**Hand-over after the visit to the regional health authority's supply store**

The authority keeps medical consumables on wheelless racks, and its staff now walk to them. It wants low driverless robots that go under a rack, lift it, carry it to the picking stations and bring it back. They will also carry single totes, 520 × 380 mm. The purchase goes to open tender, and other authorities may order on the same contract. With our other customers we plan 1,000 a year. It is a mid-priced machine: price counts, but so do running costs and repairs.

- **Load:** 400 kg, with its centre up to 50 mm from the middle and 1 m above the floor.
- **Racks:** flat underside 330 mm above the floor, 950 mm clear between the legs both ways. Carried racks need 20 mm under their feet.
- **Aisles:** the robot must change direction under a lifted rack without turning the rack.
- **Pace:** 1.5 m/s empty, 1 m/s laden, and a lift within 4 s.
- **Floor:** indoors, sealed and dry, with ramps of up to 4%. Code labels are already on the floor and under every rack.
- **Energy:** 48 V, to suit the existing docks; 7 hours at an average of 110 W, and recharged within 2 hours.
- **Mass:** no more than 110 kg, which is what the workshop hoist takes.
- **People:** staff walk in the same aisles, so the tender asks for ISO 3691-4. One person must be able to push a dead robot aside.
- **Repair:** the authority's own fitters change the battery and the drive motors on site with hand tools, without disturbing the lifting mechanism.

## Design

**What the racks and ramps ask**

The rack's underside at 330 mm leaves little height for wheels, lift and turning gear. I take 306 mm lowered and 366 mm raised: 24 mm to drive in, and 36 mm under the feet. Six of these come from a platform 18 mm thick; with a 12 mm one, a rack 1 m long would keep only 16 mm at the foot of a 4% ramp. The body is 545 × 780 mm. Its bowed ends and round corners let it spin inside about 820 mm, so it can turn between legs 950 mm apart.

The worst cases are a stop with 400 kg raised, its centre 50 mm ahead and 1 m up, and the same stop going down a 4% ramp. The robot itself is 105 kg, so the floor carries 505 × 9.81 = 4,950 N.

**Keeping grip with and without the rack**

Two driven wheels on the middle axle let the robot turn on the spot, and four casters steady it. The simple way to keep the driven wheels down is to spring them. But the laden robot wants about 1,650 N on them, and the empty one weighs only 1,030 N. Such springs would lift it off its casters.

So each driven wheel shares a rocker with a front caster. The pivot is 130 mm ahead of the axle and 134 mm behind the caster's contact. With the weight over the middle, the driven wheels then carry about a third of it (249/379 × 134/264 = 0.33), however heavy the load. A raised stop at 0.3 m/s² needs 152 N from them, a friction of 0.09 on the level, or 0.21 down a 4% ramp.

At the foot of a 4% ramp the rocker swings 1.5° against the body. It has 2° free before it squeezes a rubber buffer. The two rear casters are sprung, so that both touch a twisted floor.

The price is a forward tipping line at the pivots, only 130 mm ahead of the middle. In the raised stop the load's weight holds back with 3,924 N × 0.08 m = 314 N m. A stop at 0.6 m/s² would tip with 400 × 0.6 × 0.94 = 225 N m on the level, but with 400 × (0.6 + 0.39) × 0.94, about 370 N m, down a 4% ramp. At 0.3 m/s² it is 260 N m there. That is why the raised stop is so much gentler than the lowered one, 1.2 m/s².

**Wheel drives**

A 400 W servo of 1.27 N m drives each 150 mm wheel through a 12:1 hub reducer: 13.7 N m after losses, or 365 N for the pair. A 4% ramp asks 198 N, plus about 74 N of rolling resistance. At 250 rpm the robot does 1.96 m/s. The reducer's own bearings carry the wheel, so no weight reaches the motor shaft.

**Sixty millimetres of lift**

A central screw would stand where one camera reads the floor and another reads the rack. Four ball screws at the corners leave the centre free, but need a belt or chain to keep them in step, and their brake holds the load all day.

I use two cranks of 30 mm throw on one through shaft. Both ends of the stroke are dead centres, so the load doesn't rest on the brake. With about 40 kg of moving gear, mid-stroke asks 440 × 9.81 × 0.03 = 129 N m. The servo and its 150:1 reducer give 150 N m, and the reducer is rated for 200.

The cranks sit 85 mm behind the middle, so a load 50 mm ahead tips the frame with 3,924 × 0.135 = 530 N m. Four folding legs resist this. Two shafts join their knees across the robot and two tie rods join them lengthwise, so front and rear must fold alike. Two 25 mm posts take the side forces. Dogs on the cranks meet the chassis 5° past each dead centre.

**Turning under a standing rack**

The platform sits on a ball slewing ring with a 180 mm open centre, through which the upper camera looks. A plain centre pivot would block that view. A 200 W servo turns it through 20:1 and a 20-tooth pinion on 120 teeth, which gives 60 N m. A 400 kg rack 1 m square has an inertia of about 67 kg m², so 0.6 rad/s² takes 40 N m. No wire crosses this joint.

**How the pieces are made at 1,000 a year**

- **Chassis and lift frame:** sand-cast A356. Welding would need many small parts and then the same milling; die-casting tools this large don't pay at this number. The castings need draft, round roots and raised pads to mill.
- **Rockers:** sand-cast ductile iron, milled and bored.
- **Links, rods, tie rods, side beams, platform:** laser-cut plate, with holes finished afterwards.
- **Pins, shafts, posts:** turned. Pins run in standard PTFE-lined bushes, so they need no grease.
- **Covers, skirt, bumpers:** moulded, the plastic ones with draft and even walls.

Servos, reducers, slewing ring, casters, battery, drivers, cameras and safety devices are bought.

**People in the aisle**

A safety laser scanner looks ahead and starts a controlled stop. Two stop buttons and two contact bumpers back it up. From 1.96 m/s at 1.2 m/s² the robot needs about 1.6 m to brake. That takes a friction of 0.37, or 0.49 down a 4% ramp, to be tested.

With the lift up it needs 2.4 m from 1.2 m/s. A response of 0.2 s, 0.1 m of measuring error and the 0.19 m from the scanner to the rack's front edge bring this to 2.93 m, so the scanner's field is then 3 m deep. It is 1.2 m wide, 100 mm more than a 1 m rack at each side. The rack's own front legs would trip it, 69° off straight ahead, so from 65° outward it ends short of them. That leaves a blind patch at each front corner, up to 0.1 m ahead of the rack. This stop takes 4 s, so the safety relay waits 4.2 s before it cuts the torque.

There is no scanner at the tail, so reversing is held to 0.1 m/s, where the bumper has 10 mm of travel. Braking takes 3.3 mm of it, so the switching must take under 0.067 s, which the data sheets have to show. A 1 m rack stands out 110 mm beyond the bumper, though, so with the lift up the controller never reverses: the robot turns under the rack instead. The scanner reads the wheels' encoders and stops it if it rolls backwards.

A sprung key switch and a small standby battery release the wheel brakes of a dead robot.

**Battery and leads**

Seven hours at 110 W is 770 Wh. A 48 V, 20 Ah pack holds 960 Wh, and 12 A refills it in about 1.7 hours. It stands upright ahead of the front knee shaft.

The harness runs along both side walls. Four leads reach the lift frame through a cable chain with a bend radius of 48 mm, eight times the thickest lead.

**Building and repairing it**

Rockers, rear casters and the lift drive go onto the bare chassis first, then the electrics and the knee linkage. The lift frame is lowered over its posts onto sleeves that hold it while six pins go in from outside. Ring, wheel drives, covers, battery, skirt and platform follow.

A wheel motor and its reducer come out sideways through the wheel arch once the wheel, four screws and two plugs are off. For the battery, the platform and skirt come off and the pack lifts out by its handle.

**Check against the brief**

- **400 kg at the stated centre:** met on the level in a controlled stop, 314 against 113 N m. If the 24 V fails, the brakes close at speed: their torque must be checked, and limited so that they slow the robot by less than 0.84 m/s² on the level and 0.44 down a 4% ramp, where it would start to tip.
- **Rack height and legs:** met; 306 mm under 330, and 820 mm inside 950.
- **20 mm under the feet:** met on the level in normal running, 36 mm less about 2 mm of platform sag and 2 mm where the sprung rear casters yield. At the foot of a 4% ramp a rack 1 m long loses about 10 mm more. That leaves 36 − 2 − 2 − 10 = 22 mm, not yet shown, as the sag is an estimate: it has to be worked out, and the gap is to be measured with the load 50 mm behind the middle.
- **Turning under the rack:** room and torque are met, 820 mm inside 950 and 40 of 60 N m. The legs pass in front of the scanner, though, so it still needs a turning field that ends short of them.
- **Totes:** met; the 520 mm side overhangs the 504 mm platform by 8 mm at each edge.
- **Speed:** met, 1.96 m/s empty and 1.2 m/s raised.
- **Lift time:** met; half a turn takes 1.5 s at rated speed, which leaves room for soft starts.
- **Ramps:** drive force and rocker swing are met. Stopping downhill at the load's limits is met by calculation, 314 against 260 N m without the help of the body's own weight, and is to be tested.
- **Code labels:** one camera for the floor, one for the rack; reading is to be tested.
- **Energy:** 7 hours and 2 hours met by calculation; whether the existing docks match the socket and give 12 A must be asked of the authority.
- **Mass:** 105 kg calculated against 110, partly from estimated weights; to be confirmed by weighing.
- **ISO 3691-4 and pushing a dead robot:** to be tested, once the blind front corners are covered.
- **Repair:** met for the battery; how well a fitter reaches the wheel motors' plugs is to be tested.
- **Price:** not costed, nor are the running costs; the tender needs both.

These weak spots remain; the first and last must be solved before release:

- A bumper stop at 1.5 m/s² with a high load would pitch the body until it stands on the front casters. Leaning 3° there, the load's weight would hold with only about 650 against 600 N m. So with the lift up a bumper starts the raised stop instead. That rolls on for up to 2.4 m, and it is the scanner's wide field that has to prevent the touch. It can't see someone who steps in right at a front corner of the rack, so each of these corners needs a sensor of its own.
- Reversing is slow, and with a rack up there is none.
- Changing the battery means taking off the platform, 18 kg with its mat.
- The thin chassis floor feeds its thick bosses poorly as it freezes. Beads in the floor help, but some shrinkage must be expected at a few of them. The foundry must add chills or risers there and cut trial castings open.

design.py (build123d, millimetres) builds the pieces and their assembly, and ends with product, the parts list, where each made piece names the folder of its shop programs. Its other words: bodies: what moves as one, the first standing still; joins: how the copies of a body hold; joints: a tree, each at 0 in the pose drawn; stops: copies that meet at the end of a range; loops: pins that close a linkage; couples: gears, screws, belts and cables; rolls: how it runs on the floor; springs: their two ends; cables: drawn only; order: each copy with the way it comes from, and how far; show: about six seconds of the product at work; along: threaded on before the wire is fixed; bends: pressed aside as the other moves; carries: the load of its use; yearly: how many are made in a year; spec: the ratings, loads, sizes and flows of such a product; drives: what moves each axis; tools: tool points with their payload. Part 1 of 3:

FILE: design.py
"""Under-ride warehouse robot: two drive wheels on rockers, a crank lift with knee linkage, and a turntable. It drives toward +y."""
import math
from functools import cache, partial
from itertools import accumulate

from build123d import *


# Envelope; the body's outline is the bumpers', set back at both ends to give them travel, and insets are measured inward from it
length, width, height, clearance = 780, 545, 306, 30
end_r, corner_r, set_back = 560, 90, 10

# Covers
wall, lean, skin_inset, seam, foot_draft = 3, 3, 5, 0.3, 0.6
inside_r, ledge_r, well_floor_r, gate_relief = wall / 2, 1, 0.75, (20, 5, 0.8)
band_z, sill_z, belt_z, deck_z, shoulder_r = 74, 107, 177, 198, 20
notch_y, notch_slant, notch_r, ledge_inset, ledge_y, ledge_step = 316, 6, 8, 43, 280, (152, 6)
fascia_tabs, tab_w, tab_t, tab_h = (-69, 69, 125), 1.8, 7, 7
plinth_w, plinth_l, plinth_z, plinth_end_r, plinth_corner_r = 456, 626, 206, 620, 50
skirt_w, skirt_l, skirt_r, skirt_z, skirt_top, skirt_draft, skirt_hole, skirt_gap = 410, 486, 38, 144, 281, 1, 298, 5
skirt_screw_x, skirt_screw_z = 72, 240
arch_r, arch_face, arch_x, arch_screw = 91, 10, 232, (241, 107)
bumper_t, bumper_web, bumper_end, bumper_ribs, bumper_rib_w, bumper_rib_r = 12, 4, 190, (39, 65), 16, 6
bumper_wall, bumper_screws, strip_w, strip_t, core_t, core_end, jumper_notch = 2, (205, 245), 7, 4, 10, 204, 7
collar_d, collar_l, collar_flange = 6, 5.2, 0.8  # under the bumpers' screws
button_x, button_z, button_y, button_well, button_hole = 203, 150, 312, 42, 22.3  # hole to IEC 60947-5-1
screen_x, screen_z, screen_w, screen_h, screen_t, screen_screw = -126, 147, 80, 48, 8, 30
socket_w, socket_h, socket_z, socket_y, socket_screw = 108, 44, 149, 346, 40
light_x, light_z, light_y, light_w, light_h, light_screw = 152, 144, 341, 12, 52, 19
slot_w, slot_h, slot_y, slot_collar, scan_z = 250, 23, 335, 13, 152
platform_w, platform_l, platform_t, platform_end_r, platform_corner_r, mat_t = 504, 724, 18, 900, 50, 3
edge_break = 0.5
label_w, label_l, label_y = 94, 50, -308
sight_d, plug_d, plug_press, eyebolt_at = 90, 20, 0.3, (170, 110)
tote_w, tote_l, tote_h, tote_y, tote_ribs, tote_end_ribs = 520, 380, 210, 60, (93, 214), (60, 145)

# Running gear
wheel_d, wheel_w, track = 150, 35, 500
rim_d, rim_recess, rim_web, drum_d, rim_pcd = 134, 120, (15, 25), 90, 104
rim_groove_w, rim_groove_depth, rim_groove_pitch = 3, 2, 18
servo_sq, servo_pilot, servo_pcd, servo_shaft, servo_flange = 60, 50, 70, 14, 8  # 60 mm servo frame
stator_400, stator_200, brake_l, encoder_l, plug_h = 82, 62, 27, 16, 10
# The pivot lies nearer the drive wheel than the front caster's contact. The wheel can rise 13 and drop 10 from the casters' plane;
# it drops freely only as far as the foot of a 3 degree ramp asks, and squeezes its buffer from there on
rocker_x, rocker_y, rocker_z, rocker_rise, rocker_drop, rocker_free = 208, 130, 64, 3.7, 3, 2
rocker_web, rocker_t, rocker_pad_t, rocker_pad_from, rocker_lug_t, rocker_mouth, rocker_crown = 12, 16, 12, 20, 14, 52, 132
hub_d, hub_pilot, hub_flange, hub_flange_t, hub_screws = 88, 84, (152, 52), 8, (130, 30)  # the servo passes through the pilot's bore
buffer_at, buffer_z, buffer_d, buffer_h = [(176, -64), (202, 215)], 46, 25, 15
pin_gate_w, pin_gate_z, pin_cover, pin_cover_z, pin_cover_screws = 28, 49, (56, 26), 59, 42
caster_x, caster_y, caster_h, caster_d, caster_trail, caster_sq, caster_holes, caster_flange = 100, 235, 92, 70, 16, 80, 60, 5
caster_well, caster_posts, caster_plate_sq, caster_plate_t = 61, 104, 126, 12
front_caster_x, front_caster_y, front_well = 145, 280, 57
sprung_trail, sprung_hinge, sprung_swing, sprung_body, sprung_tread = 14, 16, 7, 21, 22
caster_spring_y, caster_spring_z, caster_spring_d, caster_spring_l = -37, 33, 20, 37  # free length 38
caster_spring_wire, caster_spring_coils = (4.2, 3.8), 4.5

# Pins and dry bushes to ISO 3547
pin_d, bush_d, bush_flange, big_pin_d, big_bush_d, big_flange = 16, 18, 1, 20, 23, 1.5
bush_root, big_root = 1, 1.5  # the radius under each flange, and so the chamfer of its seat
bush_press, bush_play, pin_play, end_play, pin_head, pin_tip, lead_in = 0.05, 0.05, 0.03, 0.2, 3, 4, 0.5
clips = {pin_d: (12, 23, 1.3)}  # DIN 6799: groove, outside, thickness
block_t, dowel_d, dowel_l, dowel_sunk = 16, 6, 12, 7
diamond_d, diamond_land, diamond_w = 5.96, 1, 4.4  # takes up 0.12 either way in the distance of two holes
pivot_block = dict(long=50, high=38, centre=18, screws=34, bore=pin_d, top_dowel=True)
rocker_block = dict(long=54, high=38, centre=20, screws=38, bore=big_pin_d, set_screw=6)
stand_l, stand_screws = 90, 72
pin_nose, pin_neck, pin_neck_w, dog_point, lock_screw_l, lock_z = (6, 2.5), 1.5, 4.15, (4, 3), 12, 238  # dog point to ISO 4028 M6
puller_thread, puller_depth = 8, 12

# Lift
stroke, overrun, crank_y, crank_z, crank_x, crank_shaft, crank_hub = 60, 1, -85, 90, 62, 25, 22
crank_boss_r, crank_boss_l, crank_key_l, dog_l, dog_overrun = 20, 19, 32, 38, 5
crank_key, pinion_key = (8, 7, 4, 3.3), (5, 5, 3, 2.3)  # DIN 6885: width, height, depth in shaft and hub
gearbox_w, gearbox_l, gearbox_h, gearbox_nose, gearbox_holes = 84, 100, 92, 115, (62, 78)
link_l, link_t, eye_r, link_waist, link_x, pivot_y, pivot_z, lug_z = 88, 12, 15, 20, 168, 145, 118, 218
tie_t, tie_lug, tie_screw, tie_slit = 10, (22, 23), 16, 2
beam_w, beam_t, beam_eye, post_d, post_spigot, sleeve_d = 26, 12, 35, 25, 16, 32
guide_z, guide_l, guide_bush_d, guide_play, guide_relief, guide_boss = 182, 25, 28, 0.1, 32, 37
frame_w, frame_l, frame_t, frame_z, frame_rib_z, ring_rib_z, lug_l, lug_tip, lug_cut_z, lug_cutter = 350, 356, 8, 255, 229, 233, 36, 202, 235, 16
front_rib_z, front_rib_y, rear_rib_y, rail_step_y = 209, 105, -48, 17
frame_notch_w, frame_notch_y, stay_at, stay_screws, stay_w = 290, 136, (160, 169), 14, 20
sensor_d, sensor_l, sensor_gap, sensor_plate_x, sensor_bracket_y, index_at = 12, 45, 2.5, 110, -73, (0, 70)

# Turntable
module, ring_teeth, pinion_teeth, backlash, tooth_z, tooth_w, pinion_angle = 2.5, 120, 20, 0.15, 259, 16, 231
ring_bore, ring_race, ring_neck, ring_h, ring_inner_pcd, ring_outer_pcd, ring_sink, ring_spigot = 180, 232, 290, 26, 204, 258, 9, 3
turn_z, turn_l, turn_pilot, turn_pcd, turn_pad, pinion_hub, pinion_hub_l, pinion_sink = 243, 75, 40, 52, 66, 30, 11, (24, 5)

# Electrics
battery_w, battery_l, battery_h, battery_y, battery_z, battery_gap, handle_w, handle_h = 284, 82, 194, 181, 43, 2, 130, 35
battery_ear, battery_ear_z, battery_ear_w, battery_ear_t, battery_way = (155, 205), 100, 24, 6, (15, 20)
foam_x, foam_size, foam_t = 62, (60, 50), 10
dock_x, dock_y, dock_w, dock_l, dock_h, dock_screws, dock_ear, dock_plug = 123, 154, 34, 28, 39, 18, 23, (24, 14, 10)
thin, thick = 1.5, 2.5
nut_hole, nut_l, nut_flange, pillar_thread = 6.4, 7, 4.7, {3: 5.5, 5: 12}
driver_x, driver_y, driver_w, driver_l, driver_h, driver_screws = 209, -188, 34, 124, 80, 148
camera_sq, camera_screws, camera_z, camera_hole, camera_lead = 50, 72, 76, 56, 16
laser_y, laser_z, laser_sq, laser_h, laser_gap, laser_screws, laser_feet = 314, 85, 80, 95, 3, (40, 40), 52
tray_w, tray_y, tray_z, tray_t = 354, (250, 320), 134, 5
control_at, control_size, power_size, power_hole_y, board_t, board_edge, standoff_h = (-110, 285), (130, 66), (116, 120), 38, 1.6, 4, 10
gutter_y, gutter_w, gutter_l, gutter_h, gutter_pillar, stud_h = -243, 32, 134, 9, 25, 10
relay_at, relay_screws, wifi_at, wifi_screws = (87, 285), 76, (156, 285), 56
converter_screws, converter_dy, standby_dy, contactor_at, contactor_screws = 108, 21, -25, (120, -130), 60
sounder_at, sounder_screws, resistor_at, resistor_screws = (0, 300), 44, (93, -316), 56
lane_x, clip_z, clip_reach, clip_h, strip_hole, tray_gate, duct_w = 224, 145, 18, 28, (200, bumper_ribs[1]), (58, 260), 44
chain_pitch, chain_bend, chain_play, chain_angles = 30, 36, 2, (0, 5, 25, 55, 90, 125, 155, 175, 180)
chain_x, chain_inside, chain_outside, chain_holes, chain_clamp = -22, (25, 14), (32, 20), (19, 33), (40, 48)
chain_foot_z, chain_head_t, chain_pillar = 89, 9, 20
chain_lanes = {"encoder": (5, -9), "motor": (6, -2), "camera": (4, 4.5), "index": (3, 9.5)}  # each lead's diameter and its place across the chain
lift_clip_at, chassis_clip_at, chassis_clip_z = (-124, -24), (-114, -46), 149
power_ports = {"return": (42, 50), "battery": (22, 50), "to contactor": (6, 50), "from contactor": (-14, 50), "coil": (-34, 52), "converter": (-52, 19),
               "right driver": (38, -51), "safety relay": (18, -52), "charger": (1, -51), "controller": (-17, -52), "left driver": (-38, -51)}
control_ports = {"supply": (-59, -16), "drivers": (-59, 0), "screen": (-59, 16), "laser": (59, -16), "sounder": (59, 0), "battery": (59, 16), "floor camera": (50, -16),
                 "rack camera": (50, 0), "index": (50, 16), "left light": (-36, 26), "right light": (-14, 26), "wifi": (8, 26), "safety relay": (30, 26)}

# Chassis casting
floor_t, drag_h, rim_z, rim_t, rib_t, draft, root_r, edge_r, pad_z = 6, 5, 72, 6, 6, 1.5, 3, 1, 42
spine_x, spine_t, spine_z, saddle_z, dog_pad_z, dog_pad_y, collar_z, nose_rib_x = 50, 10, 74, 67, 76, 31, 64, 70
bulkhead_y, bulkhead_t, bulkhead_z, jamb_x, jamb_t, jamb_z = 45, 16, 84, 153, 18, 70
apron_x, apron_w, apron_z, cross_y, cross_t, cross_z = 170, 40, 40.5, -165, 12, 56
tail_rib_end, feed_t, feed_z, bead_t, twin_bead_t, bead_z = (235, -305), 16, 45, 14, 20, 41
gate_y, gate_w, gate_h, gate_taper, gate_skim = -168, 36, 16, 5, 0.5
wheel_bay = [(62, 37), (184, 37), (184, 49), (230, 49), (230, 84), (280, 84)]
pillar_x, pillar_ys, sill_xs, sill_inset, tray_pillars = 238, (155, 265), {-1: (75, 140), 1: (75, 110)}, 32, [(38, 260), (nose_rib_x, 311)]

# Metric threads: pitch, tap drill, clearance hole
threads = {3: (0.5, 2.5, 3.4), 4: (0.7, 3.3, 4.5), 5: (0.8, 4.2, 5.5), 6: (1, 5, 6.6), 8: (1.25, 6.8, 9), 10: (1.5, 8.5, 11), 12: (1, 11, 12.5)}
countersinks = {5: 11.2, 8: 18}  # for ISO 10642

ADD, CUT, KEEP = Mode.ADD, Mode.SUBTRACT, Mode.INTERSECT
sides = (-1, 1)


def tan(degrees):
    return math.tan(math.radians(degrees))


def polar(r, degrees):
    return r * math.cos(math.radians(degrees)), r * math.sin(math.radians(degrees))


def circle_of(pcd, count, start=0, at=(0, 0)):
    return [(at[0] + x, at[1] + y) for x, y in (polar(pcd / 2, start + 360 * k / count) for k in range(count))]


def grid(dx, dy, at=(0, 0)):
    """The corners of a rectangle, or a pair of points if one side is 0."""
    return [(at[0] + i * dx / 2, at[1] + j * dy / 2) for i in (sides if dx else (0,)) for j in (sides if dy else (0,))]


def both(points):
    return [(s * x, y) for s in sides for x, y in points]


def inset_at(z):
    return skin_inset + (z - band_z) * tan(lean)


def end_y(x, inset):
    return length / 2 - set_back - end_r + math.sqrt((end_r - inset) ** 2 - x * x)


# Places that follow from the sizes
axle_z, floor_z, throw, wheel_x = wheel_d / 2, clearance + floor_t, stroke / 2, (track - wheel_w) / 2
platform_z, spigot_z, parting_z = height - mat_t - platform_t, frame_z + ring_spigot, clearance + drag_h
rod_l, rod_x = lug_z - crank_z + throw, crank_x + block_t + bush_flange + end_play
knee_z = (pivot_z + lug_z) / 2
knee_angle = math.degrees(math.asin((knee_z - pivot_z) / link_l))
knee_ys = [e * pivot_y - polar(link_l, knee_angle)[0] for e in sides]
inner_x = link_x - bush_flange - end_play
tie_x, post_x = inner_x - link_t - end_play, link_x + block_t / 2
link_grip = block_t + link_t + bush_flange + 2 * end_play
rocker_gap, rocker_nose = big_flange + end_play / 2, front_caster_y + 43
rocker_boss, rocker_lug = rocker_x - rocker_gap - block_t / 2 - post_x, rocker_x - buffer_at[0][0] + 12
rocker_grip = 2 * (block_t + rocker_gap) + rocker_boss - pin_nose[0] / 3
rocker_block_xs = (post_x, rocker_x + rocker_gap + block_t / 2)
knee_grip = link_x + link_t + bush_flange + end_play
pedestal_z, rocker_pad_z, gearbox_z = pivot_z - pivot_block["centre"], rocker_z - rocker_block["centre"], crank_z - gearbox_h / 2
beam_z = pedestal_z + pivot_block["high"]
post_z = beam_z + beam_t
post_l, sleeve_l = guide_z + guide_l + stroke + overrun - post_z, guide_z - overrun - post_z
pinion_at = polar(module * (ring_teeth + pinion_teeth) / 2, pinion_angle)
pivots, rocker_seats = grid(2 * post_x, 2 * pivot_y), both([(x, rocker_y) for x in rocker_block_xs])
pedestals, stand_reach = pivots[::2], pivot_y - rocker_y
stand_feet, stand_towers = (grid(0, pitch, (0, stand_reach)) for pitch in (stand_screws, pivot_block["screws"]))
rocker_feet = [[(x, y + dy) for _, dy in feet] for (x, y), feet in zip(rocker_seats, 2 * [stand_feet, grid(0, rocker_block["screws"])])]
seat_lines = [(grid(0, pivot_block["screws"], at), pedestal_z) for at in pedestals] + [(feet, rocker_pad_z) for feet in rocker_feet]
casters = both([(front_caster_x, front_caster_y)]) + both([(caster_x, -caster_y)])
cover_pillars = [(s * pillar_x, e * y) for e in sides for s in sides for y in pillar_ys]
sill_pillars = [(s * x, e * end_y(x, sill_inset)) for e in sides for s in sides for x in sill_xs[e]]
sill_feet = {-1: sill_pillars[:4], 1: [(-x, -y) for x, y in sill_pillars[4:]]}
lugs = grid(2 * inner_x - block_t, 2 * pivot_y) + both([(crank_x + block_t / 2, crank_y)])
crank_inner_x, crank_key_x, sensor_x = crank_x - crank_boss_l, crank_x + (block_t - crank_boss_l) / 2, rod_x + link_t + end_play + pin_head + sensor_gap
dog_pads, gearbox_dowels = grid(2 * spine_x, 2 * dog_pad_y, (0, crank_y)), grid(0, gearbox_holes[1], (0, crank_y))
dowel_seats = ((rocker_seats, rocker_pad_z), (pedestals, pedestal_z), (gearbox_dowels, gearbox_z))
sensor_feet = grid(0, 15, (sensor_plate_x + 22, sensor_bracket_y + 9))
battery_feet, pocket_ys = both([battery_ear]), [battery_y + e * (battery_l / 2 + battery_gap + rib_t / 2) for e in sides]
dock_feet, sill_pillar_l = grid(dock_screws, 0, (dock_x, dock_y - dock_ear)), sill_z - wall - band_z
skirt_feet, stay_feet = grid(100, 0, (0, 11 - frame_l / 2)), both(grid(stay_screws, 0, stay_at))
hub_holes, frame_under = grid(*hub_screws), frame_z - frame_t
pin_cover_seats = [Plane((s * (width / 2 - bumper_t - (pin_cover_z - parting_z) * tan(draft)), rocker_y, pin_cover_z), (0, s, 0), (s, 0, tan(draft))) for s in sides]
skirt_side, skirt_inside = (size / 2 + (skirt_top - skirt_screw_z) * tan(skirt_draft) - wall for size in (skirt_w, skirt_l))
bumper_screw_z, strip_back = sum(bumper_ribs) / 2, width / 2 - bumper_wall - strip_t
power_holes = both([(power_size[0] / 2 - board_edge, k * power_hole_y) for k in (-1, 0, 1)])
gutter_feet, control_holes = power_holes[1::3], grid(*(side - 2 * board_edge for side in control_size))
plate_top, tray_top, laser_room = caster_h + caster_plate_t, tray_z + tray_t, laser_sq + 2 * laser_gap
chain_steps = [Vector(polar(chain_pitch, angle)) for angle in chain_angles]
chain_y, chain_head_z, cheek_l = bulkhead_y, frame_under - chain_pillar, chain_outside[1] / 2 + 0.5
lift_lane_z = chain_head_z - chain_head_t - chain_inside[1] / 2
chain_z = lift_lane_z - sum(step.Y for step in chain_steps)
chain_pins = [(p.X, chain_y, p.Y) for p in accumulate(chain_steps, initial=Vector(chain_x, chain_z))]
chain_feet = [(chain_x - x, chain_y) for x in chain_holes]

# Machined bosses of the chassis: places, top, thread
bosses = {
    "pivot blocks": ([p for at in pedestals for p in grid(0, pivot_block["screws"], at)], pedestal_z, 8),
    "battery": (battery_feet, battery_ear_z, 8),
    "caster plates": ([p for at in casters[2:] for p in grid(caster_posts, caster_posts, at)], caster_h, 8),
    "floor camera": (grid(camera_screws, 0), camera_z, 5),
    "pillars": (cover_pillars + sill_pillars + both(tray_pillars) + [chassis_clip_at], band_z, 5),
    "wheel arches": (grid(2 * arch_screw[0], 2 * arch_screw[1]), band_z, 5),
    "rocker blocks": ([p for feet in rocker_feet for p in feet], rocker_pad_z, 8),
    "lift reducer": (grid(*gearbox_holes, (0, crank_y)), gearbox_z, 8),
    "buffers": (both(buffer_at), buffer_z, 6),
    "cable chain": (chain_feet, chain_foot_z, 5),
    "battery socket": (dock_feet, pad_z, 5),
    "drivers": (both(grid(0, driver_screws, (driver_x, driver_y))), pad_z, 5),
    "contactor": (grid(contactor_screws, 0, contactor_at), pad_z, 5),
    "sensor bracket": (sensor_feet, pad_z, 5),
    "laser bracket": (grid(2 * laser_feet, 0, (0, laser_y)), pad_z, 5),
    "sounder": (grid(sounder_screws, 0, sounder_at), pad_z, 5),
    "brake resistors": (both(grid(resistor_screws, 0, resistor_at)), pad_z, 5),
}
boss_d, thread_depth = {5: 12, 6: buffer_d, 8: 20}, {5: 14, 6: 11, 8: 19, 10: 29}
plain_pads = {"crank dogs": (dog_pads, dog_pad_z, 5), "reducer dowels": (gearbox_dowels, gearbox_z, 8)}  # sized like the bosses, without a thread

thread_exits = [(at, size) for at, top, size in bosses.values() if top - thread_depth[size] < clearance]  # in the underside

# Bent sheet pieces: corners of the sheet's middle line
gutter_line = [(e * gutter_w / 2, z) for e in sides for z in (thin / 2, gutter_h)[::e]]


def top_hat(foot, half, high, t):
    return [(-foot, t / 2), (-half, t / 2), (-half, high - t / 2), (half, high - t / 2), (half, t / 2), (foot, t / 2)]


laser_line, laser_bracket_w = top_hat(laser_feet + 9, 36, laser_z - pad_z, thick), 60
sensor_line, sensor_bracket_w = [(0, crank_z + throw + 13 - pad_z), (0, thick / 2), (31, thick / 2)], 48
skirt_reach, stay_reach = skirt_inside - thick / 2 + skirt_feet[0][1], skirt_side - thick / 2 - stay_at[0]
skirt_line, stay_line = ([(-heel, thick / 2), *((reach - (z + frame_z - skirt_screw_z) * tan(skirt_draft), z) for z in (thick / 2, -28))] for heel, reach in ((9, skirt_reach), (14, stay_reach)))
skirt_bracket_w = 2 * skirt_screw_x + 18


# ---------------------------------------------------------------- features


def rod(d, z0, z1, at=((0, 0),), plane=Plane.XY, mode=ADD):
    with BuildSketch(plane.offset(z0)) as section:
        with Locations(*at):
            Circle(d / 2)
    extrude(section.sketch, z1 - z0, dir=plane.z_dir, mode=mode)


def bore(d, z0, z1, at=((0, 0),), plane=Plane.XY):
    rod(d, z0, z1, at, plane, CUT)


def slab(w, h, z0, z1, at=((0, 0),), r=0, plane=Plane.XY, mode=ADD, taper=0):
    with BuildSketch(plane.offset(z0)) as section:
        with Locations(*at):
            RectangleRounded(w, h, r) if r else Rectangle(w, h)
    extrude(section.sketch, z1 - z0, taper=taper, mode=mode)


def hexagon(flats, z0, z1, mode=ADD):
    with BuildSketch(Plane.XY.offset(z0)) as section:
        RegularPolygon(flats / 2, 6, major_radius=False)
    extrude(section.sketch, z1 - z0, mode=mode)


def polygon(points, plane=Plane.XY, r=0):
    clockwise = sum(a[0] * b[1] - a[1] * b[0] for a, b in zip(points, points[1:] + points[:1])) < 0
    with BuildSketch(plane) as section:
        Polygon(*(points[::-1] if clockwise else points), align=None)
        if r:
            fillet(section.vertices(), r)
    return section.sketch


def revolved(points, at, plane=Plane.XY):
    """A profile of (radius, z) revolved at each place."""
    solid = Solid.revolve(polygon(points, Plane.XZ).face(), 360, Axis.Z)
    return [plane.location * Pos(*p) * solid for p in at]


def turned(points, at=((0, 0),), plane=Plane.XY, mode=ADD):
    add(revolved(points, at, plane), mode=mode)


def seat(d, z0, z1, at=((0, 0),), plane=Plane.XY, mouths=(1, 1), c=lead_in):
    """A reamed or bored hole with lead-in chamfers."""
    r = d / 2
    low = [(r + c, z0), (r, z0 + c)] if mouths[0] else [(r, z0)]
    high = [(r, z1 - c), (r + c, z1)] if mouths[1] else [(r, z1)]
    turned([(0, z0), *low, *high, (0, z1)], at, plane, CUT)


def drill_depth(size, depth):
    return depth + 2 * threads[size][0]


def blind_thread(size, top, depth):
    core, end = threads[size][1] / 2, top - drill_depth(size, depth)
    return [(0, top), (size / 2, top), (size / 2, top - depth), (core, top - depth), (core, end), (0, end - core * tan(20))]


def tapped(size, top, depth, at=((0, 0),), plane=Plane.XY):
    turned(blind_thread(size, top, depth), at, plane, CUT)


def countersunk(size, places):
    with Locations(*places):
        CounterSinkHole(threads[size][2] / 2, countersinks[size] / 2, counter_sink_angle=90)


def plan(w, l, end, corner, z):
    """Straight sides, bowed ends and round corners."""
    cx = w / 2 - corner
    rise = math.sqrt((end - corner) ** 2 - cx**2)
    cy, tx, ty = l / 2 - end + rise, cx * end / (end - corner), l / 2 - end + rise * end / (end - corner)
    with BuildSketch(Plane.XY.offset(z)) as section:
        with BuildLine():
            for s in sides:
                Line((s * w / 2, -s * cy), (s * w / 2, s * cy))
                RadiusArc((s * w / 2, s * cy), (s * tx, s * ty), -corner)
                RadiusArc((s * tx, s * ty), (-s * tx, s * ty), -end)
                RadiusArc((-s * tx, s * ty), (-s * w / 2, s * cy), -corner)
        make_face()
    return section.sketch


def outline(inset, z):
    return plan(width - 2 * inset, length - 2 * (set_back + inset), end_r - inset, corner_r - inset, z)


def flank(top_w, high, whole):
    """The section of a cast rib, or half that of a boss: drafted, with a root radius that runs into the floor."""
    r = min(root_r if whole else root_r + 1, high - 0.5)
    root = top_w / 2 + (high - r) * tan(draft)
    with BuildSketch(Plane.XZ) as section:
        with BuildLine():
            Polyline((root + r, -0.4), (0, -0.4), (0, high), (top_w / 2, high), (root, r))
            RadiusArc((root, r), (root + r, -0.4), -1.4 * r)
        make_face()
        if whole:
            mirror(about=Plane.YZ)
    return section.sketch.face()


def cast_bosses(floor, d, high, at, stock=0):
    solid = Solid.revolve(flank(d - 2 * stock * tan(draft), high + stock, False), 360, Axis.Z)
    return [floor * Pos(*p) * solid for p in at]


def cast_rib(floor, t, high, a, b, stock=0):
    solid = Solid.extrude(flank(t - 2 * stock * tan(draft), high + stock, True), (0, math.dist(a, b), 0))
    return floor * Pos(*a) * Rot(0, 0, math.degrees(math.atan2(a[0] - b[0], b[1] - a[1]))) * solid


def folded(line, t, w):
    """Sheet bent along y, with an inside radius of one thickness."""
    with BuildSketch(Plane.XZ) as section:
        with BuildLine():
            ways = [(Vector(b) - Vector(a)).normalized() for a, b in zip(line, line[1:])]
            normals = [Vector(-v.Y, v.X) for v in ways]
            mitres = [(a + b) / (1 + a.dot(b)) for a, b in zip(normals[:1] + normals, normals + normals[-1:])]
            faces = {s: [Vector(p) + m * s * t / 2 for p, m in zip(line, mitres)] for s in sides}
            Polyline(*faces[-1], *faces[1][::-1], close=True)
        make_face()
        for k, (a, b) in enumerate(zip(ways, ways[1:]), 1):
            for s in sides:
                fillet(section.vertices().sort_by_distance(faces[s][k])[0], t if a.cross(b).Z * s > 0 else 2 * t)
    extrude(section.sketch, w / 2, both=True)


def gear(teeth, z):
    """Involute teeth of 20 degrees, the first on +x."""
    pitch_r = module * teeth / 2
    base_r, root, tip = polar(pitch_r, 20)[0], pitch_r - 1.25 * module, pitch_r + module
    start = max(base_r, root)

    def unrolled(r):
        return math.tan(math.acos(base_r / r)) - math.acos(base_r / r)

    def point(k, r, s):
        half = (math.pi * module / 2 - backlash) / (2 * pitch_r) + unrolled(pitch_r) - unrolled(max(r, base_r))
        return polar(r, 360 * k / teeth + s * math.degrees(half))

    edges = []
    for k in range(teeth):
        for s in sides:
            edges.append(Edge.make_three_point_arc(*(point(k, r, s) for r in (start, 0.6 * start + 0.4 * tip, tip))))
            if start > root:
                edges.append(Edge.make_line(point(k, root, s), point(k, start, s)))
        edges += [Edge.make_line(point(k, tip, -1), point(k, tip, 1)), Edge.make_line(point(k, root, 1), point(k + 1, root, -1))]
    return Pos(0, 0, z) * Face(Wire(edges))


# ---------------------------------------------------------------- chassis and running gear


def chassis_casting(stock=0):
    """A ribbed tray, parted just under the top of its floor; stock is what the pads carry before they are milled."""
    floor = Pos(0, 0, floor_z)
    edge, post = width / 2 - bumper_t - 5, caster_posts / 2
    # Beads in the floor lead metal from the nearest riser to each pillar's boss while it freezes
    pedestal_end, corner_post, elbow = (post_x, -pivot_y - pivot_block["screws"] / 2), (caster_x + post, -caster_y - post), (nose_rib_x, pocket_ys[1])
    beads = [
        [battery_ear, elbow, (nose_rib_x, sill_pillars[-2][1]), sill_pillars[-1]],
        [(nose_rib_x, tray_pillars[0][1]), tray_pillars[0]],
        [buffer_at[1], (pillar_x, pillar_ys[1])],
        [pedestal_end, (pillar_x, -pillar_ys[0]), (arch_screw[0], -arch_screw[1])],
        [(pillar_x, -pillar_ys[1]), corner_post, sill_pillars[3], sill_pillars[2]],
    ]
    ribs = [
        ((post_x, -pivot_y), (post_x, buffer_at[0][1] - 18), 62, rib_t),
        ((post_x, -pivot_y - 17), (caster_x + post, post - caster_y), 84, rib_t),
        ((caster_x - post, -caster_y - post), (caster_x - post, -end_y(caster_x - post, bumper_t + 4)), 60, rib_t),
        ((caster_x + post, -caster_y - post), tail_rib_end, 60, rib_t),
        ((nose_rib_x, pocket_ys[1]), (nose_rib_x, end_y(nose_rib_x, bumper_t + 5)), 50, rib_t),
        *(((jamb_x, y), (edge, y), bead_z, bead_t) for _, y in rocker_feet[3]),
        *((a, b, bead_z, bead_t) for bead in beads for a, b in zip(bead, bead[1:])),
        # Each buffer's pad is fed from the nearest riser through a low, wide rib
        ((post_x, pivot_block["screws"] / 2 - pivot_y), buffer_at[0], feed_z, feed_t),
        (battery_ear, buffer_at[1], feed_z, feed_t),
        # Each spine dips to a saddle under its crank's boss
        ((spine_x, post - caster_y), (spine_x, crank_y - dog_pad_y), spine_z, spine_t),
        ((spine_x, crank_y - dog_pad_y), (spine_x, crank_y + dog_pad_y), saddle_z, spine_t),
        ((spine_x, crank_y + dog_pad_y), (spine_x, bulkhead_y), spine_z, spine_t),
        ((camera_screws / 2, 0), (spine_x, 0), spine_z - 1, spine_t),
        ((jamb_x, bulkhead_y), (jamb_x, battery_ear[1]), jamb_z, jamb_t),
        # The battery's pocket, with a duct through it for the signal leads
        ((spine_x, bulkhead_y), (spine_x, pocket_ys[0]), cross_z - 1, rib_t),
        *(((duct_w / 2, y), (dock_x - dock_w / 2 - 6, y), cross_z, rib_t) for y in pocket_ys),
    ]
    features = [cast_rib(floor, t, top - floor_z, (s * a[0], a[1]), (s * b[0], b[1])) for s in sides for a, b, top, t in ribs]
    for x, y, top, t in ((jamb_x, bulkhead_y, bulkhead_z, bulkhead_t), (post_x, cross_y, cross_z, cross_t)):
        features.append(cast_rib(floor, t, top - floor_z, (-x, y), (x, y)))
    # Three more beads feed the lift reducer's pads, the harness clip's boss and the sensor bracket's pair
    features += [cast_rib(floor, bead_t, bead_z - floor_z, (x, y), (spine_x, y)) for x, (_, y) in zip((-spine_x, chassis_clip_at[0]), gearbox_dowels)]
    features.append(cast_rib(floor, twin_bead_t, bead_z - floor_z, (sensor_feet[0][0], buffer_at[0][1]), buffer_at[0]))
    features += cast_bosses(floor, jamb_t + 6, bulkhead_z - floor_z + 1, grid(2 * jamb_x, 0, (0, bulkhead_y + 3)))
    features += cast_bosses(floor, bead_t + 1, bead_z - floor_z, both([elbow]))
    # The floor is thicker between the rocker stands and the pocket's jambs, and round the camera's window
    features += [cast_rib(floor, apron_w, apron_z - floor_z, (s * apron_x, bulkhead_y - 10), (s * apron_x, front_caster_y - 30)) for s in sides]
    features += cast_bosses(floor, camera_screws, pad_z - floor_z, [(0, 0)])
    features += cast_bosses(floor, 2 * (caster_well + rib_t), collar_z - floor_z, casters[2:])
    pads = [b for at, top, size in (bosses | plain_pads).values() for b in cast_bosses(floor, boss_d[size], top - floor_z, at, stock)]
    features += [cast_rib(floor, block_t - 2, top - floor_z, *line, stock) for line, top in seat_lines]
    levels = [(z, abs(z - parting_z) * tan(draft)) for z in (clearance, parting_z, parting_z + 80)]
    with BuildPart() as part:
        extrude(outline(bumper_t, parting_z), rim_z - parting_z, taper=draft)
        extrude(-outline(bumper_t, parting_z).face(), drag_h, taper=draft)
        extrude(-outline(bumper_t + rim_t + 1, rim_z).face(), rim_z - floor_z, taper=draft, mode=CUT)
        fillet(part.edges().filter_by_position(Axis.Z, floor_z - 0.1, floor_z + 0.1), root_r + 1)
        add(features)
        add(pads)
        for s in sides:
            bays = [polygon([(s * (x - g), e * (y + g)) for e in sides for x, y in wheel_bay[::e]], Plane.XY.offset(z), 4) for z, g in levels]
            loft(bays, ruled=True, mode=CUT)
        for r, at in ((front_well, casters[:2]), (caster_well, casters[2:]), (camera_hole / 2 - 3, [(0, 0)])):
            turned([(0, clearance), *((r + g, z) for z, g in levels), (0, levels[-1][0])], at, mode=CUT)
        fillet(part.faces().sort_by(Axis.Z)[0].edges(), edge_r)
        # A gap in each side of the rim, through which the rocker's pin is drawn
        gap = [(rocker_y + e * (pin_gate_w / 2 + h * tan(2 * draft)), pin_gate_z + h) for e in sides for h in (0, 40)[::e]]
        for s in sides:
            extrude(polygon(gap, Plane.YZ.offset(s * rim_x(rim_z)), 6), rim_t + 4, both=True, mode=CUT)
    return part.part


def make_chassis():
    casting = chassis_casting()
    with BuildPart() as part:
        add(casting)
        gate_flat = [(gate_y + e * (gate_w / 2 - h * tan(gate_taper)), parting_z + h) for e in sides for h in (0, gate_h)[::e]]
        extrude(polygon(gate_flat, Plane.YZ.offset(rim_x(parting_z))), -2)
        add([hole for at, top, size in bosses.values() for hole in revolved(blind_thread(size, top, thread_depth[size]), at)], mode=CUT)
        add([mouth for at, size in thread_exits for r in [size / 2 + edge_break] for mouth in revolved([(0, clearance), (r, clearance), (0, clearance + r)], at)], mode=CUT)
        for plane in pin_cover_seats:
            bore(4, -rim_t - 2, 1, grid(pin_cover_screws, 0), plane)
        for at, top in dowel_seats:
            seat(dowel_d, top - 8, top, at, mouths=(0, 1))
        for s in sides:
            bore(4, s * (width / 2 - bumper_t - 9), s * width / 2, both([(y, bumper_screw_z) for y in bumper_screws]), Plane.YZ)
        bore(4.5, width / 2 - bumper_t - 9, width / 2, both([strip_hole]), Plane.YZ)
    return part.part


def pin_cover_blank():
    with BuildSketch() as blank:
        RectangleRounded(*pin_cover, 4)
    return blank.sketch


def make_pin_cover():
    with BuildPart() as part:
        extrude(pin_cover_blank(), thin)
        bore(threads[4][2], 0, thin, grid(pin_cover_screws, 0))
    return part.part


def rocker_stop(y, swing):
    """Two points of the rocker that lie flat on the buffer at y when its nose has swung up so far."""
    points = [Vector(y + e * 12 - rocker_y, buffer_z + buffer_h - rocker_z).rotate(Axis.Z, -swing) for e in sides]
    return [(p.X + rocker_y, p.Y + rocker_z) for p in points]


def rocker_casting(stock=0):
    """The left rocker lying on its outer face: x runs forward, y up and z inboard."""
    half, reach, pad_top = caster_sq / 2, rocker_x - front_caster_x + caster_sq / 2 + 2, caster_h + rocker_pad_t
    tail, arm = rocker_stop(buffer_at[0][1], rocker_free), rocker_stop(buffer_at[1][1], -rocker_rise)
    ear, low, high = hub_flange[0] / 2 + 3, axle_z - hub_flange[1] / 2, axle_z + hub_flange[1] / 2
    yoke = [(40, low - 11), (50, low), (ear, low), (ear, high + 2), (36, rocker_crown)]
    profile = [*((-x, y) for x, y in yoke[::-1]), *yoke[:2], (rocker_y + 25, low), *arm,
               (rocker_nose, 87), (rocker_nose, 113), (front_caster_y, 120), (ear, 121), yoke[-1]]
    slope = reach * tan(1)
    with BuildPart() as part:
        extrude(polygon(profile, Plane.XY.offset(-2), 4), rocker_web + 2, taper=draft)
        # The yoke round the wheel drive is open below, and thicker but for its crown, which rises past the side beam
        thicker = [(e * (x - 2), min(y + math.copysign(2, axle_z - y), rocker_crown - 7)) for e in sides for x, y in yoke[::e]]
        extrude(polygon(thicker, Plane.XY.offset(rocker_web - 1), 4), rocker_t - rocker_web + 1, taper=draft)
        turned([(0, -2), *((hub_pilot / 2 - 3 + z * tan(draft), z) for z in (-2, rocker_t)), (0, rocker_t)], [(0, axle_z)], mode=CUT)
        slab(rocker_mouth, axle_z, -2, rocker_t + 1, [(0, axle_z / 2)], mode=CUT, taper=-draft)
        lug = tail + [(x, y + rocker_lug_t) for x, y in tail[::-1]]
        extrude(polygon(lug, Plane.XY.offset(rocker_t - 1), 2), rocker_lug - rocker_t + 1, taper=1)
        turned([(0, -2), (19.5, -2), (19.5 - (rocker_boss + 2 + stock) * tan(draft), rocker_boss + stock), (0, rocker_boss + stock)], [(rocker_y, rocker_z)])
        sections = []
        for z, g, crest in ((1, slope, 118), (reach, 0, pad_top + 2)):
            tee = [(half + g, caster_h - 1.5 - g), (half + g, pad_top + g), (4 + g, pad_top + g), (3 + g, crest)]
            sections.append(polygon([(front_caster_y + e * x, y) for e in sides for x, y in tee[::e]], Plane.XY.offset(z)))
        loft(sections, ruled=True)
        if not stock:
            split(bisect_by=Plane.XY)
    return part.part


rocker_caster_holes = grid(caster_holes, caster_holes, (front_caster_y, rocker_x - front_caster_x))


@cache
def make_left_rocker():
    casting = rocker_casting()
    with BuildPart() as part:
        add(casting)
        slab(120, 20, rocker_pad_from, rocker_x, [(front_caster_y, caster_h - 10)], mode=CUT)
        split(bisect_by=Plane.YZ.offset(rocker_nose - gate_skim), keep=Keep.BOTTOM)
        seat(hub_pilot, 0, rocker_t, [(0, axle_z)], mouths=(1, 0))
        seat(big_bush_d, 0, rocker_boss, [(rocker_y, rocker_z)], c=big_root)
        bore(8, 0, rocker_t, grid(*hub_screws, (0, axle_z)))
        bore(8, -caster_h - 20, -caster_h, rocker_caster_holes, Plane.XZ)
    return part.part


def make_right_rocker():
    return mirror(make_left_rocker(), Plane.YZ)


def bearing_block(long, high, centre, screws, bore, set_screw=0, top_dowel=False):
    with BuildPart() as part:
        slab(block_t, long, 0, high)
        seat(bore, -block_t / 2, block_t / 2, [(0, centre)], Plane.YZ)
        rod(threads[8][2], 0, high, grid(0, screws), mode=CUT)
        seat(dowel_d, 0, 6, mouths=(1, 0))
        if set_screw:
            rod(set_screw, centre, high, mode=CUT)
        if top_dowel:
            seat(dowel_d, high - 7, high, mouths=(0, 1))
    return part.part


def make_pivot_block():
    return bearing_block(**pivot_block)


def make_rocker_block():
    return bearing_block(**rocker_block)


def make_rocker_stand():
    """Holds the inner end of a rocker pin, and carries a front pivot block on its dowelled tower."""
    high, low, middle = pedestal_z - rocker_pad_z, rocker_block["high"], [(0, stand_reach)]
    with BuildPart() as part:
        slab(block_t, stand_l, 0, low, middle)
        slab(block_t, pivot_block["long"], low, high, middle)
        seat(big_pin_d, -block_t / 2, block_t / 2, [(0, rocker_block["centre"])], Plane.YZ)
        bore(threads[8][2], 0, low, stand_feet)
        seat(dowel_d, 0, 6, mouths=(1, 0))
        seat(dowel_d, high - 8, high, middle, mouths=(0, 1))
        tapped(8, high, thread_depth[8], stand_towers)
    return part.part


def grooved_end(r, d, z):
    """A clip groove at z and the chamfered tip beyond it."""
    groove, _, t = clips[d]
    return [(r, z), (groove / 2, z), (groove / 2, z + t + 0.1), (r, z + t + 0.1), (r, z + pin_tip - 1), (r - 1, z + pin_tip), (0, z + pin_tip)]


def necked_end(r, d, z, lug_end=None):
    """A neck for a dog point in the middle of a lug, the last unless another is named, and a long nose that draws the bores into line."""
    a, b = ((lug_end or z) - (block_t - e * pin_neck_w) / 2 for e in sides)
    return [(r, a), (d / 2 - pin_neck, a), (d / 2 - pin_neck, b), (r, b), (r, z), (r - pin_nose[1], z + pin_nose[0]), (0, z + pin_nose[0])]


def headed_pin(d, grip, end=grooved_end):
    r, head = (d - pin_play) / 2, d / 2 + 2
    with BuildPart() as part:
        relief = [(r - 0.3, 0), (r - 0.3, 1.6), (r, 1.6)]
        turned([(0, -pin_head), (head - lead_in, -pin_head), (head, lead_in - pin_head), (head, 0), *relief, *end(r, d, grip)])
    return part.part


def make_link_pin():
    return headed_pin(pin_d, link_grip)


def make_frame_pin():
    return headed_pin(pin_d, link_grip, necked_end)


def make_rocker_pin():
    """Locked in the outer block, and drawn outward by the thread in its head."""
    pin = headed_pin(big_pin_d, rocker_grip, partial(necked_end, lug_end=block_t))
    with BuildPart() as part:
        add(pin)
        tapped(puller_thread, pin_head, puller_depth, plane=Plane.YX)
    return part.part


def tyre_seat():
    """The rim's outside, with two grooves that key the tyre sideways."""
    r, root = rim_d / 2, rim_d / 2 - rim_groove_depth
    grooves = [(radius, (wheel_w + s * rim_groove_pitch + e * rim_groove_w) / 2) for s in sides for e in sides for radius in (root, r)[::e]]
    return [(r, 0), *grooves, (r, wheel_w)]


def make_rim():
    recess, pilot, (web_in, web_out), c = rim_recess / 2, drum_d / 2, rim_web, lead_in
    with BuildPart() as part:
        turned([(recess + c, 0), *tyre_seat(), (recess + c, wheel_w), (recess, wheel_w - c), (recess, web_out), (pilot, web_out),
                (pilot, web_in + c), (pilot + c, web_in), (recess, web_in), (recess, c)])
        bore(threads[6][2], web_in, web_out, circle_of(rim_pcd, 8))
    return part.part


def make_tyre():
    r, crown = wheel_d / 2, 0.5
    with BuildPart() as part:
        with BuildSketch(Plane.XZ) as section:
            with BuildLine():
                Polyline((r - crown, 0), *tyre_seat(), (r - crown, wheel_w))
                ThreePointArc((r - crown, wheel_w), (r, wheel_w / 2), (r - crown, 0))
            make_face()
            fillet(section.vertices().group_by(Axis.X)[-1], 3)
        revolve()
    return part.part


module_holes = [p for dy in (converter_dy, standby_dy) for p in grid(converter_screws, 0, (0, dy))]
plate_small_holes = power_holes + module_holes


def make_caster_plate():
    with BuildPart() as part:
        slab(caster_plate_sq, caster_plate_sq, 0, caster_plate_t, r=11)
        bore(threads[8][2], 0, caster_plate_t, grid(caster_posts, caster_posts))
        bore(8, 0, caster_plate_t, grid(caster_holes, caster_holes))
        bore(3, 0, caster_plate_t, plate_small_holes)
    return part.part


# ---------------------------------------------------------------- lift and turntable

beam_holes = [p for at in grid(0, 2 * pivot_y) for p in grid(0, pivot_block["screws"], at)]


def beam_blank():
    with BuildSketch() as blank:
        with Locations(((beam_w - block_t) / 2, 0)):
            RectangleRounded(beam_w, 2 * pivot_y + pivot_block["long"] + 10, 5)
        Circle(beam_eye / 2)  # stays inside the outer edge, which the rocker's crown passes
    return blank.sketch


def make_side_beam():
    with BuildPart() as part:
        extrude(beam_blank(), beam_t)
        seat(post_spigot, 0, beam_t, mouths=(0, 1))
        seat(dowel_d, 0, beam_t, grid(0, 2 * pivot_y))
        bore(threads[8][2], 0, beam_t, beam_holes)
    return part.part


def link_blank(centres):
    with BuildSketch() as blank:
        with Locations((centres / 2, 0)):
            Rectangle(centres, link_waist)
        with Locations((0, 0), (centres, 0)):
            Circle(eye_r)
        fillet([v for v in blank.vertices() if abs(abs(v.Y) - link_waist / 2) < 0.01], 12)
    return blank.sketch


def link(centres):
    with BuildPart() as part:
        extrude(link_blank(centres), link_t)
        seat(bush_d, 0, link_t, [(0, 0), (centres, 0)], c=bush_root)
    return part.part


def make_lift_link():
    return link(link_l)


def make_lift_rod():
    return link(rod_l)


tie_eyes = [(0, 0), (2 * pivot_y, 0)]


def tie_blank():
    with BuildSketch() as blank:
        add(link_blank(2 * pivot_y))
        with Locations(*tie_eyes):
            RectangleRounded(*tie_lug, 1.5, align=(Align.CENTER, Align.MIN))
    return blank.sketch


def make_tie_rod():
    """Each eye is slit, and a screw across the slit clamps it on its knee shaft."""
    with BuildPart() as part:
        extrude(tie_blank(), tie_t)
        seat(pin_d, 0, tie_t, tie_eyes)
        slab(tie_slit, 30, 0, tie_t, [(x, 15) for x, _ in tie_eyes], mode=CUT)
        for (x, _), e in zip(tie_eyes, sides):
            bore(threads[5][2], x, x + e * tie_lug[0] / 2, [(tie_screw, tie_t / 2)], Plane.YZ)
            bore(5, x, x - e * tie_lug[0] / 2, [(tie_screw, tie_t / 2)], Plane.YZ)
    return part.part


def make_knee_shaft():
    end = grooved_end(pin_d / 2, pin_d, knee_grip)
    with BuildPart() as part:
        turned([(r, -z) for r, z in end[::-1]] + end)
    return part.part


def make_guide_post():
    r, spigot, foot = post_d / 2, (post_spigot - pin_play) / 2, 1 - beam_t
    with BuildPart() as part:
        turned([(0, foot), (spigot - 1, foot), (spigot, foot + 1), (spigot, 0), (r, 0), (r, post_l - 1), (r - 1, post_l), (0, post_l)])
        tapped(8, post_l, thread_depth[8])
        tapped(10, -foot, thread_depth[10], plane=Plane.YX)
    return part.part


def make_stop_sleeve():
    with BuildPart() as part:
        rod(sleeve_d, 0, sleeve_l)
        seat(post_d + 0.5, 0, sleeve_l, mouths=(0, 0))
    return part.part


def crank_blank():
    slant = math.degrees(math.acos((crank_hub - eye_r) / throw))
    (hx, hy), (ex, ey) = polar(crank_hub, slant), polar(eye_r, slant)
    with BuildSketch() as blank:
        with BuildLine():
            ThreePointArc((hx, hy), (-crank_hub, 0), (hx, -hy))
            Line((hx, -hy), (throw + ex, -ey))
            ThreePointArc((throw + ex, -ey), (throw + eye_r, 0), (throw + ex, ey))
            Line((throw + ex, ey), (hx, hy))
        make_face()
    return blank.sketch


def dog_blank():
    """The crank's boss and its stop dog, whose flanks lie flat on the chassis's pads one overrun beyond each dead centre."""
    root = (crank_z - dog_pad_z) / math.cos(math.radians(dog_overrun))
    with BuildSketch() as blank:
        Circle(crank_boss_r)
        Trapezoid(2 * root, dog_l, 90 - dog_overrun, align=(Align.CENTER, Align.MIN))
        fillet([v for v in blank.vertices() if 1 < v.Y < crank_boss_r], 10)
    return blank.sketch


@cache
def make_right_crank():
    """The keyway and the dog lie on +y, square to the throw, with the set screw over the key."""
    key_top = crank_shaft / 2 + crank_key[3]
    with BuildPart() as part:
        extrude(crank_blank(), block_t)
        extrude(dog_blank(), -crank_boss_l)
        seat(crank_shaft, -crank_boss_l, block_t)
        seat(pin_d, 0, block_t, [(throw, 0)], mouths=(0, 1))
        slab(crank_key[0], key_top, -crank_boss_l, block_t, [(0, key_top / 2)], mode=CUT)
        bore(6, -crank_hub - 2, 0, [(0, block_t / 2)], Plane.XZ)
    return part.part


def make_left_crank():
    return mirror(make_right_crank(), Plane.XY)

def frame_casting(stock=0):
    """A plate with its ribs, lugs and guide bosses underneath; the battery goes in and out through the notch between its front lugs."""
    under = frame_under
    floor, rail, web = Pos(0, 0, under) * Rot(0, 180, 0), lugs[2][0], lugs[5][0]
    ribs = [((rail, -pivot_y), (rail, rail_step_y)), ((web, crank_y), (web, 74))]
    ribs = [((s * a[0], a[1]), (s * b[0], b[1])) for s in sides for a, b in ribs] + [both([(rail, rear_rib_y)])]
    # The load stands ahead of the rods and bears on the front lugs, so their ribs are deep; behind the posts the rods' pins go in under the rails
    front_ribs = [((s * rail, rail_step_y), (s * rail, pivot_y)) for s in sides] + [both([(rail, front_rib_y)])]
    features = [cast_rib(floor, rib_t, under - z - (a[1] == b[1]), a, b) for lines, z in ((ribs, frame_rib_z), (front_ribs, front_rib_z)) for a, b in lines]
    features += cast_bosses(floor, 14, under - ring_rib_z - 1, both([(web + 6, 56), (46, 101)]))
    for e, z in zip(sides, (frame_rib_z, front_rib_z)):
        features += cast_bosses(floor, 14, under - z + 1, both([(rail + 3, e * rail_step_y)]))
    features += cast_bosses(floor, guide_boss, under - guide_z, grid(2 * post_x, 0), stock)
    features += cast_bosses(floor, turn_pad, under - turn_z, [(-pinion_at[0], pinion_at[1])], stock)
    ring = ring_inner_pcd / 2
    with BuildPart() as part:
        with BuildSketch(Plane.XY.offset(frame_z + 3), mode=Mode.PRIVATE) as plate:
            RectangleRounded(frame_w, frame_l, 12)
            SlotCenterToCenter(2 * post_x, guide_boss + 12)
            with Locations((0, frame_notch_y + 50)):
                RectangleRounded(frame_notch_w, 100, 6, mode=CUT)
        extrude(-plate.sketch.face(), frame_t + 3, taper=draft)
        turned([(ring - 12, under), (ring - 9.5, under - 3), (ring - 8.5, ring_rib_z), (ring + 8.5, ring_rib_z), (ring + 9.5, under - 3), (ring + 12, under)])
        add(features)
        for x, y in lugs:
            slab(block_t + 7, lug_l + 3, -under, -lug_tip, [(-x, y)], 4, Plane(floor).offset(under), taper=draft)
        if stock:
            turned([(0, spigot_z), (ring_bore / 2 + 4, spigot_z), (ring_bore / 2 + 2, spigot_z + 2), (0, spigot_z + 2)])
        else:
            split(bisect_by=Plane.XY.offset(frame_z), keep=Keep.BOTTOM)
    return part.part


def make_lift_frame():
    casting = frame_casting()
    with BuildPart() as part:
        add(casting)
        split(bisect_by=Plane.XZ.offset(frame_l / 2 - gate_skim), keep=Keep.BOTTOM)
        spigot(ring_bore, frame_z, spigot_z)  # centres the slewing ring
        with BuildSketch(Plane.XY.offset(lug_cut_z)):
            with Locations(*[p for at in lugs for p in grid(block_t + lug_cutter, 0, at)]):
                SlotCenterToCenter(lug_l + 4, lug_cutter, rotation=90)
        extrude(amount=-40, mode=CUT)
        for x, y in lugs:
            seat(pin_d, x - block_t / 2, x + block_t / 2, [(y, lug_z)], Plane.YZ, (x < 0, x > 0))
        bore(6, lug_z, lock_z, lugs)
        bore(threads[8][2], lock_z, frame_z, lugs)
        seat(guide_bush_d, guide_z, frame_z, grid(2 * post_x, 0), mouths=(1, 0))
        bore(guide_relief, guide_z + guide_l, frame_z, grid(2 * post_x, 0))
        tapped(8, frame_z, 15, circle_of(ring_inner_pcd, 12))
        seat(turn_pilot, turn_z, frame_z, [pinion_at], mouths=(1, 0))
        bore(threads[5][2], turn_z, frame_z, circle_of(turn_pcd, 4, 45, pinion_at))
        bore(5, frame_under, spigot_z, skirt_feet + stay_feet + [lift_clip_at] + grid(camera_screws, 0))
        bore(threads[5][2], frame_under, spigot_z, chain_feet)
        bore(sensor_d, frame_under, spigot_z, [index_at])
        bore(camera_lead, frame_under, spigot_z)
    return part.part


def make_pinion():
    key_top, top = servo_shaft / 2 + pinion_key[3], tooth_w - pinion_sink[1]
    with BuildPart() as part:
        extrude(gear(pinion_teeth, 0), tooth_w, dir=(0, 0, 1))
        rod(pinion_hub, -pinion_hub_l, 0)
        bore(pinion_sink[0], top, tooth_w)
        seat(servo_shaft, -pinion_hub_l, top, mouths=(1, 0))
        slab(key_top, pinion_key[0], -pinion_hub_l, top, [(key_top / 2, 0)], mode=CUT)
    return part.part


platform_holes, eyebolt_holes = circle_of(ring_outer_pcd, 8, 22.5), grid(2 * eyebolt_at[0], 2 * eyebolt_at[1])


def platform_blank():
    with BuildSketch() as blank:
        add(plan(platform_w, platform_l, platform_end_r, platform_corner_r, 0))
        Circle(sight_d / 2, mode=CUT)
    return blank.sketch


def make_platform():
    with BuildPart() as part:
        extrude(platform_blank(), platform_t)
        chamfer(part.edges().group_by(Axis.Z)[0], edge_break)
        countersunk(8, on(platform_holes, platform_t))
        bore(6, 0, platform_t, [index_at])
        bore(8, 0, platform_t, eyebolt_holes)  # for DIN 580 M8 eyebolts, to hoist the robot
    return part.part


def make_mat():
    with BuildPart() as part:
        extrude(platform_blank(), mat_t)
        slab(label_w, label_l, 0, mat_t, [(0, label_y)], 3, mode=CUT)
        bore(plug_d, 0, mat_t, platform_holes + eyebolt_holes)
    return part.part


def make_mat_plug():
    with BuildPart() as part:
        rod(plug_d + plug_press, 0, mat_t)
    return part.part


# ---------------------------------------------------------------- brackets and boards


def make_drip_gutter():
    """Lies under the gap round the skirt, and leads what falls through it past both edges of the power board."""
    with BuildPart() as part:
        folded(gutter_line, thin, gutter_l)
        bore(threads[3][2], 0, thin, [(-caster_y - gutter_y, x) for x, _ in gutter_feet])
    return part.part


def make_laser_bracket():
    with BuildPart() as part:
        folded(laser_line, thick, laser_bracket_w)
        bore(6, 0, thick, grid(2 * laser_feet, 0))
        bore(threads[5][2], thick, laser_z, grid(*laser_screws))
    return part.part


def make_sensor_bracket():
    with BuildPart() as part:
        folded(sensor_line, thick, sensor_bracket_w)
        bore(threads[5][2], 0, thick, [(x - sensor_plate_x, y - sensor_bracket_y) for x, y in sensor_feet])
        bore(threads[sensor_d][2], -thick, thick, grid(0, stroke, (crank_y - sensor_bracket_y, crank_z - pad_z)), Plane.YZ)
    return part.part


def skirt_hanger(line, reach, w, feet, nuts):
    with BuildPart() as part:
        folded(line, thick, w)
        bore(6, 0, thick, feet)
        flange = Plane((reach + thick / 2, 0, skirt_screw_z - frame_z), (0, 1, 0), (1, 0, tan(skirt_draft)))
        bore(nut_hole, -4, 1, nuts, flange)
    return part.part


def make_skirt_bracket():
    return skirt_hanger(skirt_line, skirt_reach, skirt_bracket_w, [(0, x) for x, _ in skirt_feet], grid(2 * skirt_screw_x, 0))


def make_skirt_stay():
    """Holds the skirt by its side, clear of the battery's way."""
    return skirt_hanger(stay_line, stay_reach, stay_w, grid(stay_screws, 0), [(0, 0)])


tray_small_holes = [(control_at[0] + x, control_at[1] + y) for x, y in control_holes] + grid(relay_screws, 0, relay_at) + grid(0, wifi_screws, wifi_at)


def tray_blank():
    with BuildSketch() as blank:
        with Locations((0, sum(tray_y) / 2)):
            RectangleRounded(tray_w, tray_y[1] - tray_y[0], 4)
        with Locations((0, laser_y)):
            RectangleRounded(laser_room, laser_room, 6, mode=CUT)
        with Locations((0, tray_gate[1] - 50)):
            RectangleRounded(tray_gate[0], 100, 3, mode=CUT)
    return blank.sketch


def make_nose_tray():
    with BuildPart() as part:
        extrude(tray_blank(), tray_t)
        bore(3, 0, tray_t, tray_small_holes)
        countersunk(5, on(both(tray_pillars), tray_t))
    return part.part


def board(size, holes):
    with BuildPart() as part:
        slab(*size, 0, board_t)
        bore(3.2, 0, board_t, holes)
    return part.part


def make_power_board():
    return board(power_size, power_holes)


def make_controller_board():
    return board(control_size, control_holes)


# ---------------------------------------------------------------- covers; each is drawn at the tail


@cache
def hull(depth, top=belt_z + 30):
    """The leaning side of the body, so far under its surface."""
    with BuildPart() as part:
        extrude(outline(inset_at(40) + depth, 40), top - 40, taper=lean)
    return part.part


def under_ledge(top):
    """The room inside the wall and under a ledge, with a round corner between them."""
    room = hull(wall, top - wall)
    with BuildPart() as part:
        add(room)
        fillet(part.edges().group_by(Axis.Z)[-1], ledge_r)
    return part.part


def roots(shape, skin, features):
    """The edges of a shape in which features rise from a skin."""
    def lies_on(edge, body):
        return all(body.shell().distance_to(edge @ t) < 0.01 for t in (0.2, 0.7))

    return [edge for edge in shape.edges() if lies_on(edge, skin) and any(lies_on(edge, body) for body in features)]


@cache
def crown(depth):
    """The hull with its round shoulder, deck and plinth."""
    side, g = hull(depth, deck_z - depth), 2 * (6 - 1.4 * depth)
    with BuildPart() as part:
        add(side)
        fillet(part.edges().group_by(Axis.Z)[-1], shoulder_r - depth)
        extrude(plan(plinth_w + g, plinth_l + g, plinth_end_r + g / 2, plinth_corner_r + g / 2, deck_z - 6), plinth_z - depth - deck_z + 6, taper=45)
        fillet(part.edges().group_by(Axis.Z)[-1], 8 - depth)
        deck = part.faces().filter_by(Plane.XY).sort_by(Axis.Z)[-2]
        fillet(deck.inner_wires()[0].edges(), inside_r + depth)
    return part.part


def screw_wells(depth):
    """The sunk seats of a cover's screws, or what lies so far under their surface."""
    with BuildPart() as well:
        turned([(0, belt_z + wall - depth), (5.5 + depth, belt_z + wall - depth), (6 + depth, deck_z + 1 - depth), (0, deck_z + 1 - depth)])
        fillet(well.edges().filter_by(GeomType.CIRCLE).group_by(Axis.Z)[0], well_floor_r)
    return [Pos(*at) * well.part for at in cover_pillars[:4]]


def make_end_cover():
    outer, middle, inner, wells, cups = crown(0), crown(wall / 2), crown(wall), screw_wells(0), screw_wells(wall)
    inset = inset_at(belt_z) + wall + seam + tab_t / 2 + tab_h * tan(draft)
    # Tabs stand behind the fascia's upper edge
    with BuildPart() as tabs:
        for x in fascia_tabs:
            plane = Plane(Pos(x, -end_y(x, inset)) * Rot(0, 0, math.degrees(math.asin(x / (end_r - inset)))))
            slab(tab_w, tab_t, belt_z - tab_h, belt_z, plane=plane, taper=-draft)
            slab(tab_w + 0.6, tab_t + 4, belt_z, deck_z, [(0, -1.5)], plane=plane, taper=-foot_draft)
        add(middle, mode=KEEP)
    with BuildPart() as part:
        add(outer)
        add(inner, mode=CUT)
        slab(width, length / 2, belt_z, height, [(0, -length / 4 - seam)], mode=KEEP)
        slab(skirt_w + 2 * skirt_gap, skirt_l + 2 * skirt_gap, belt_z, height, r=skirt_r + skirt_gap, mode=CUT)
        add(tabs.part)
        add(cups)
        fillet(roots(part.part, inner, cups), inside_r)
        add(wells, mode=CUT)
        bore(6, belt_z, deck_z, cover_pillars[:4])
    return part.part


def notch(gap=0, drop=0):
    """The opening in the trim band that the fascia fills."""
    y, z = -notch_y - gap, sill_z - drop
    with BuildPart() as part:
        corners = [(y, z), (y + 2 * notch_slant, z + 2 * (belt_z - sill_z)), (-length, z + 2 * (belt_z - sill_z)), (-length, z)]
        extrude(polygon(corners, Plane.YZ, notch_r), width, both=True)
    return part.part
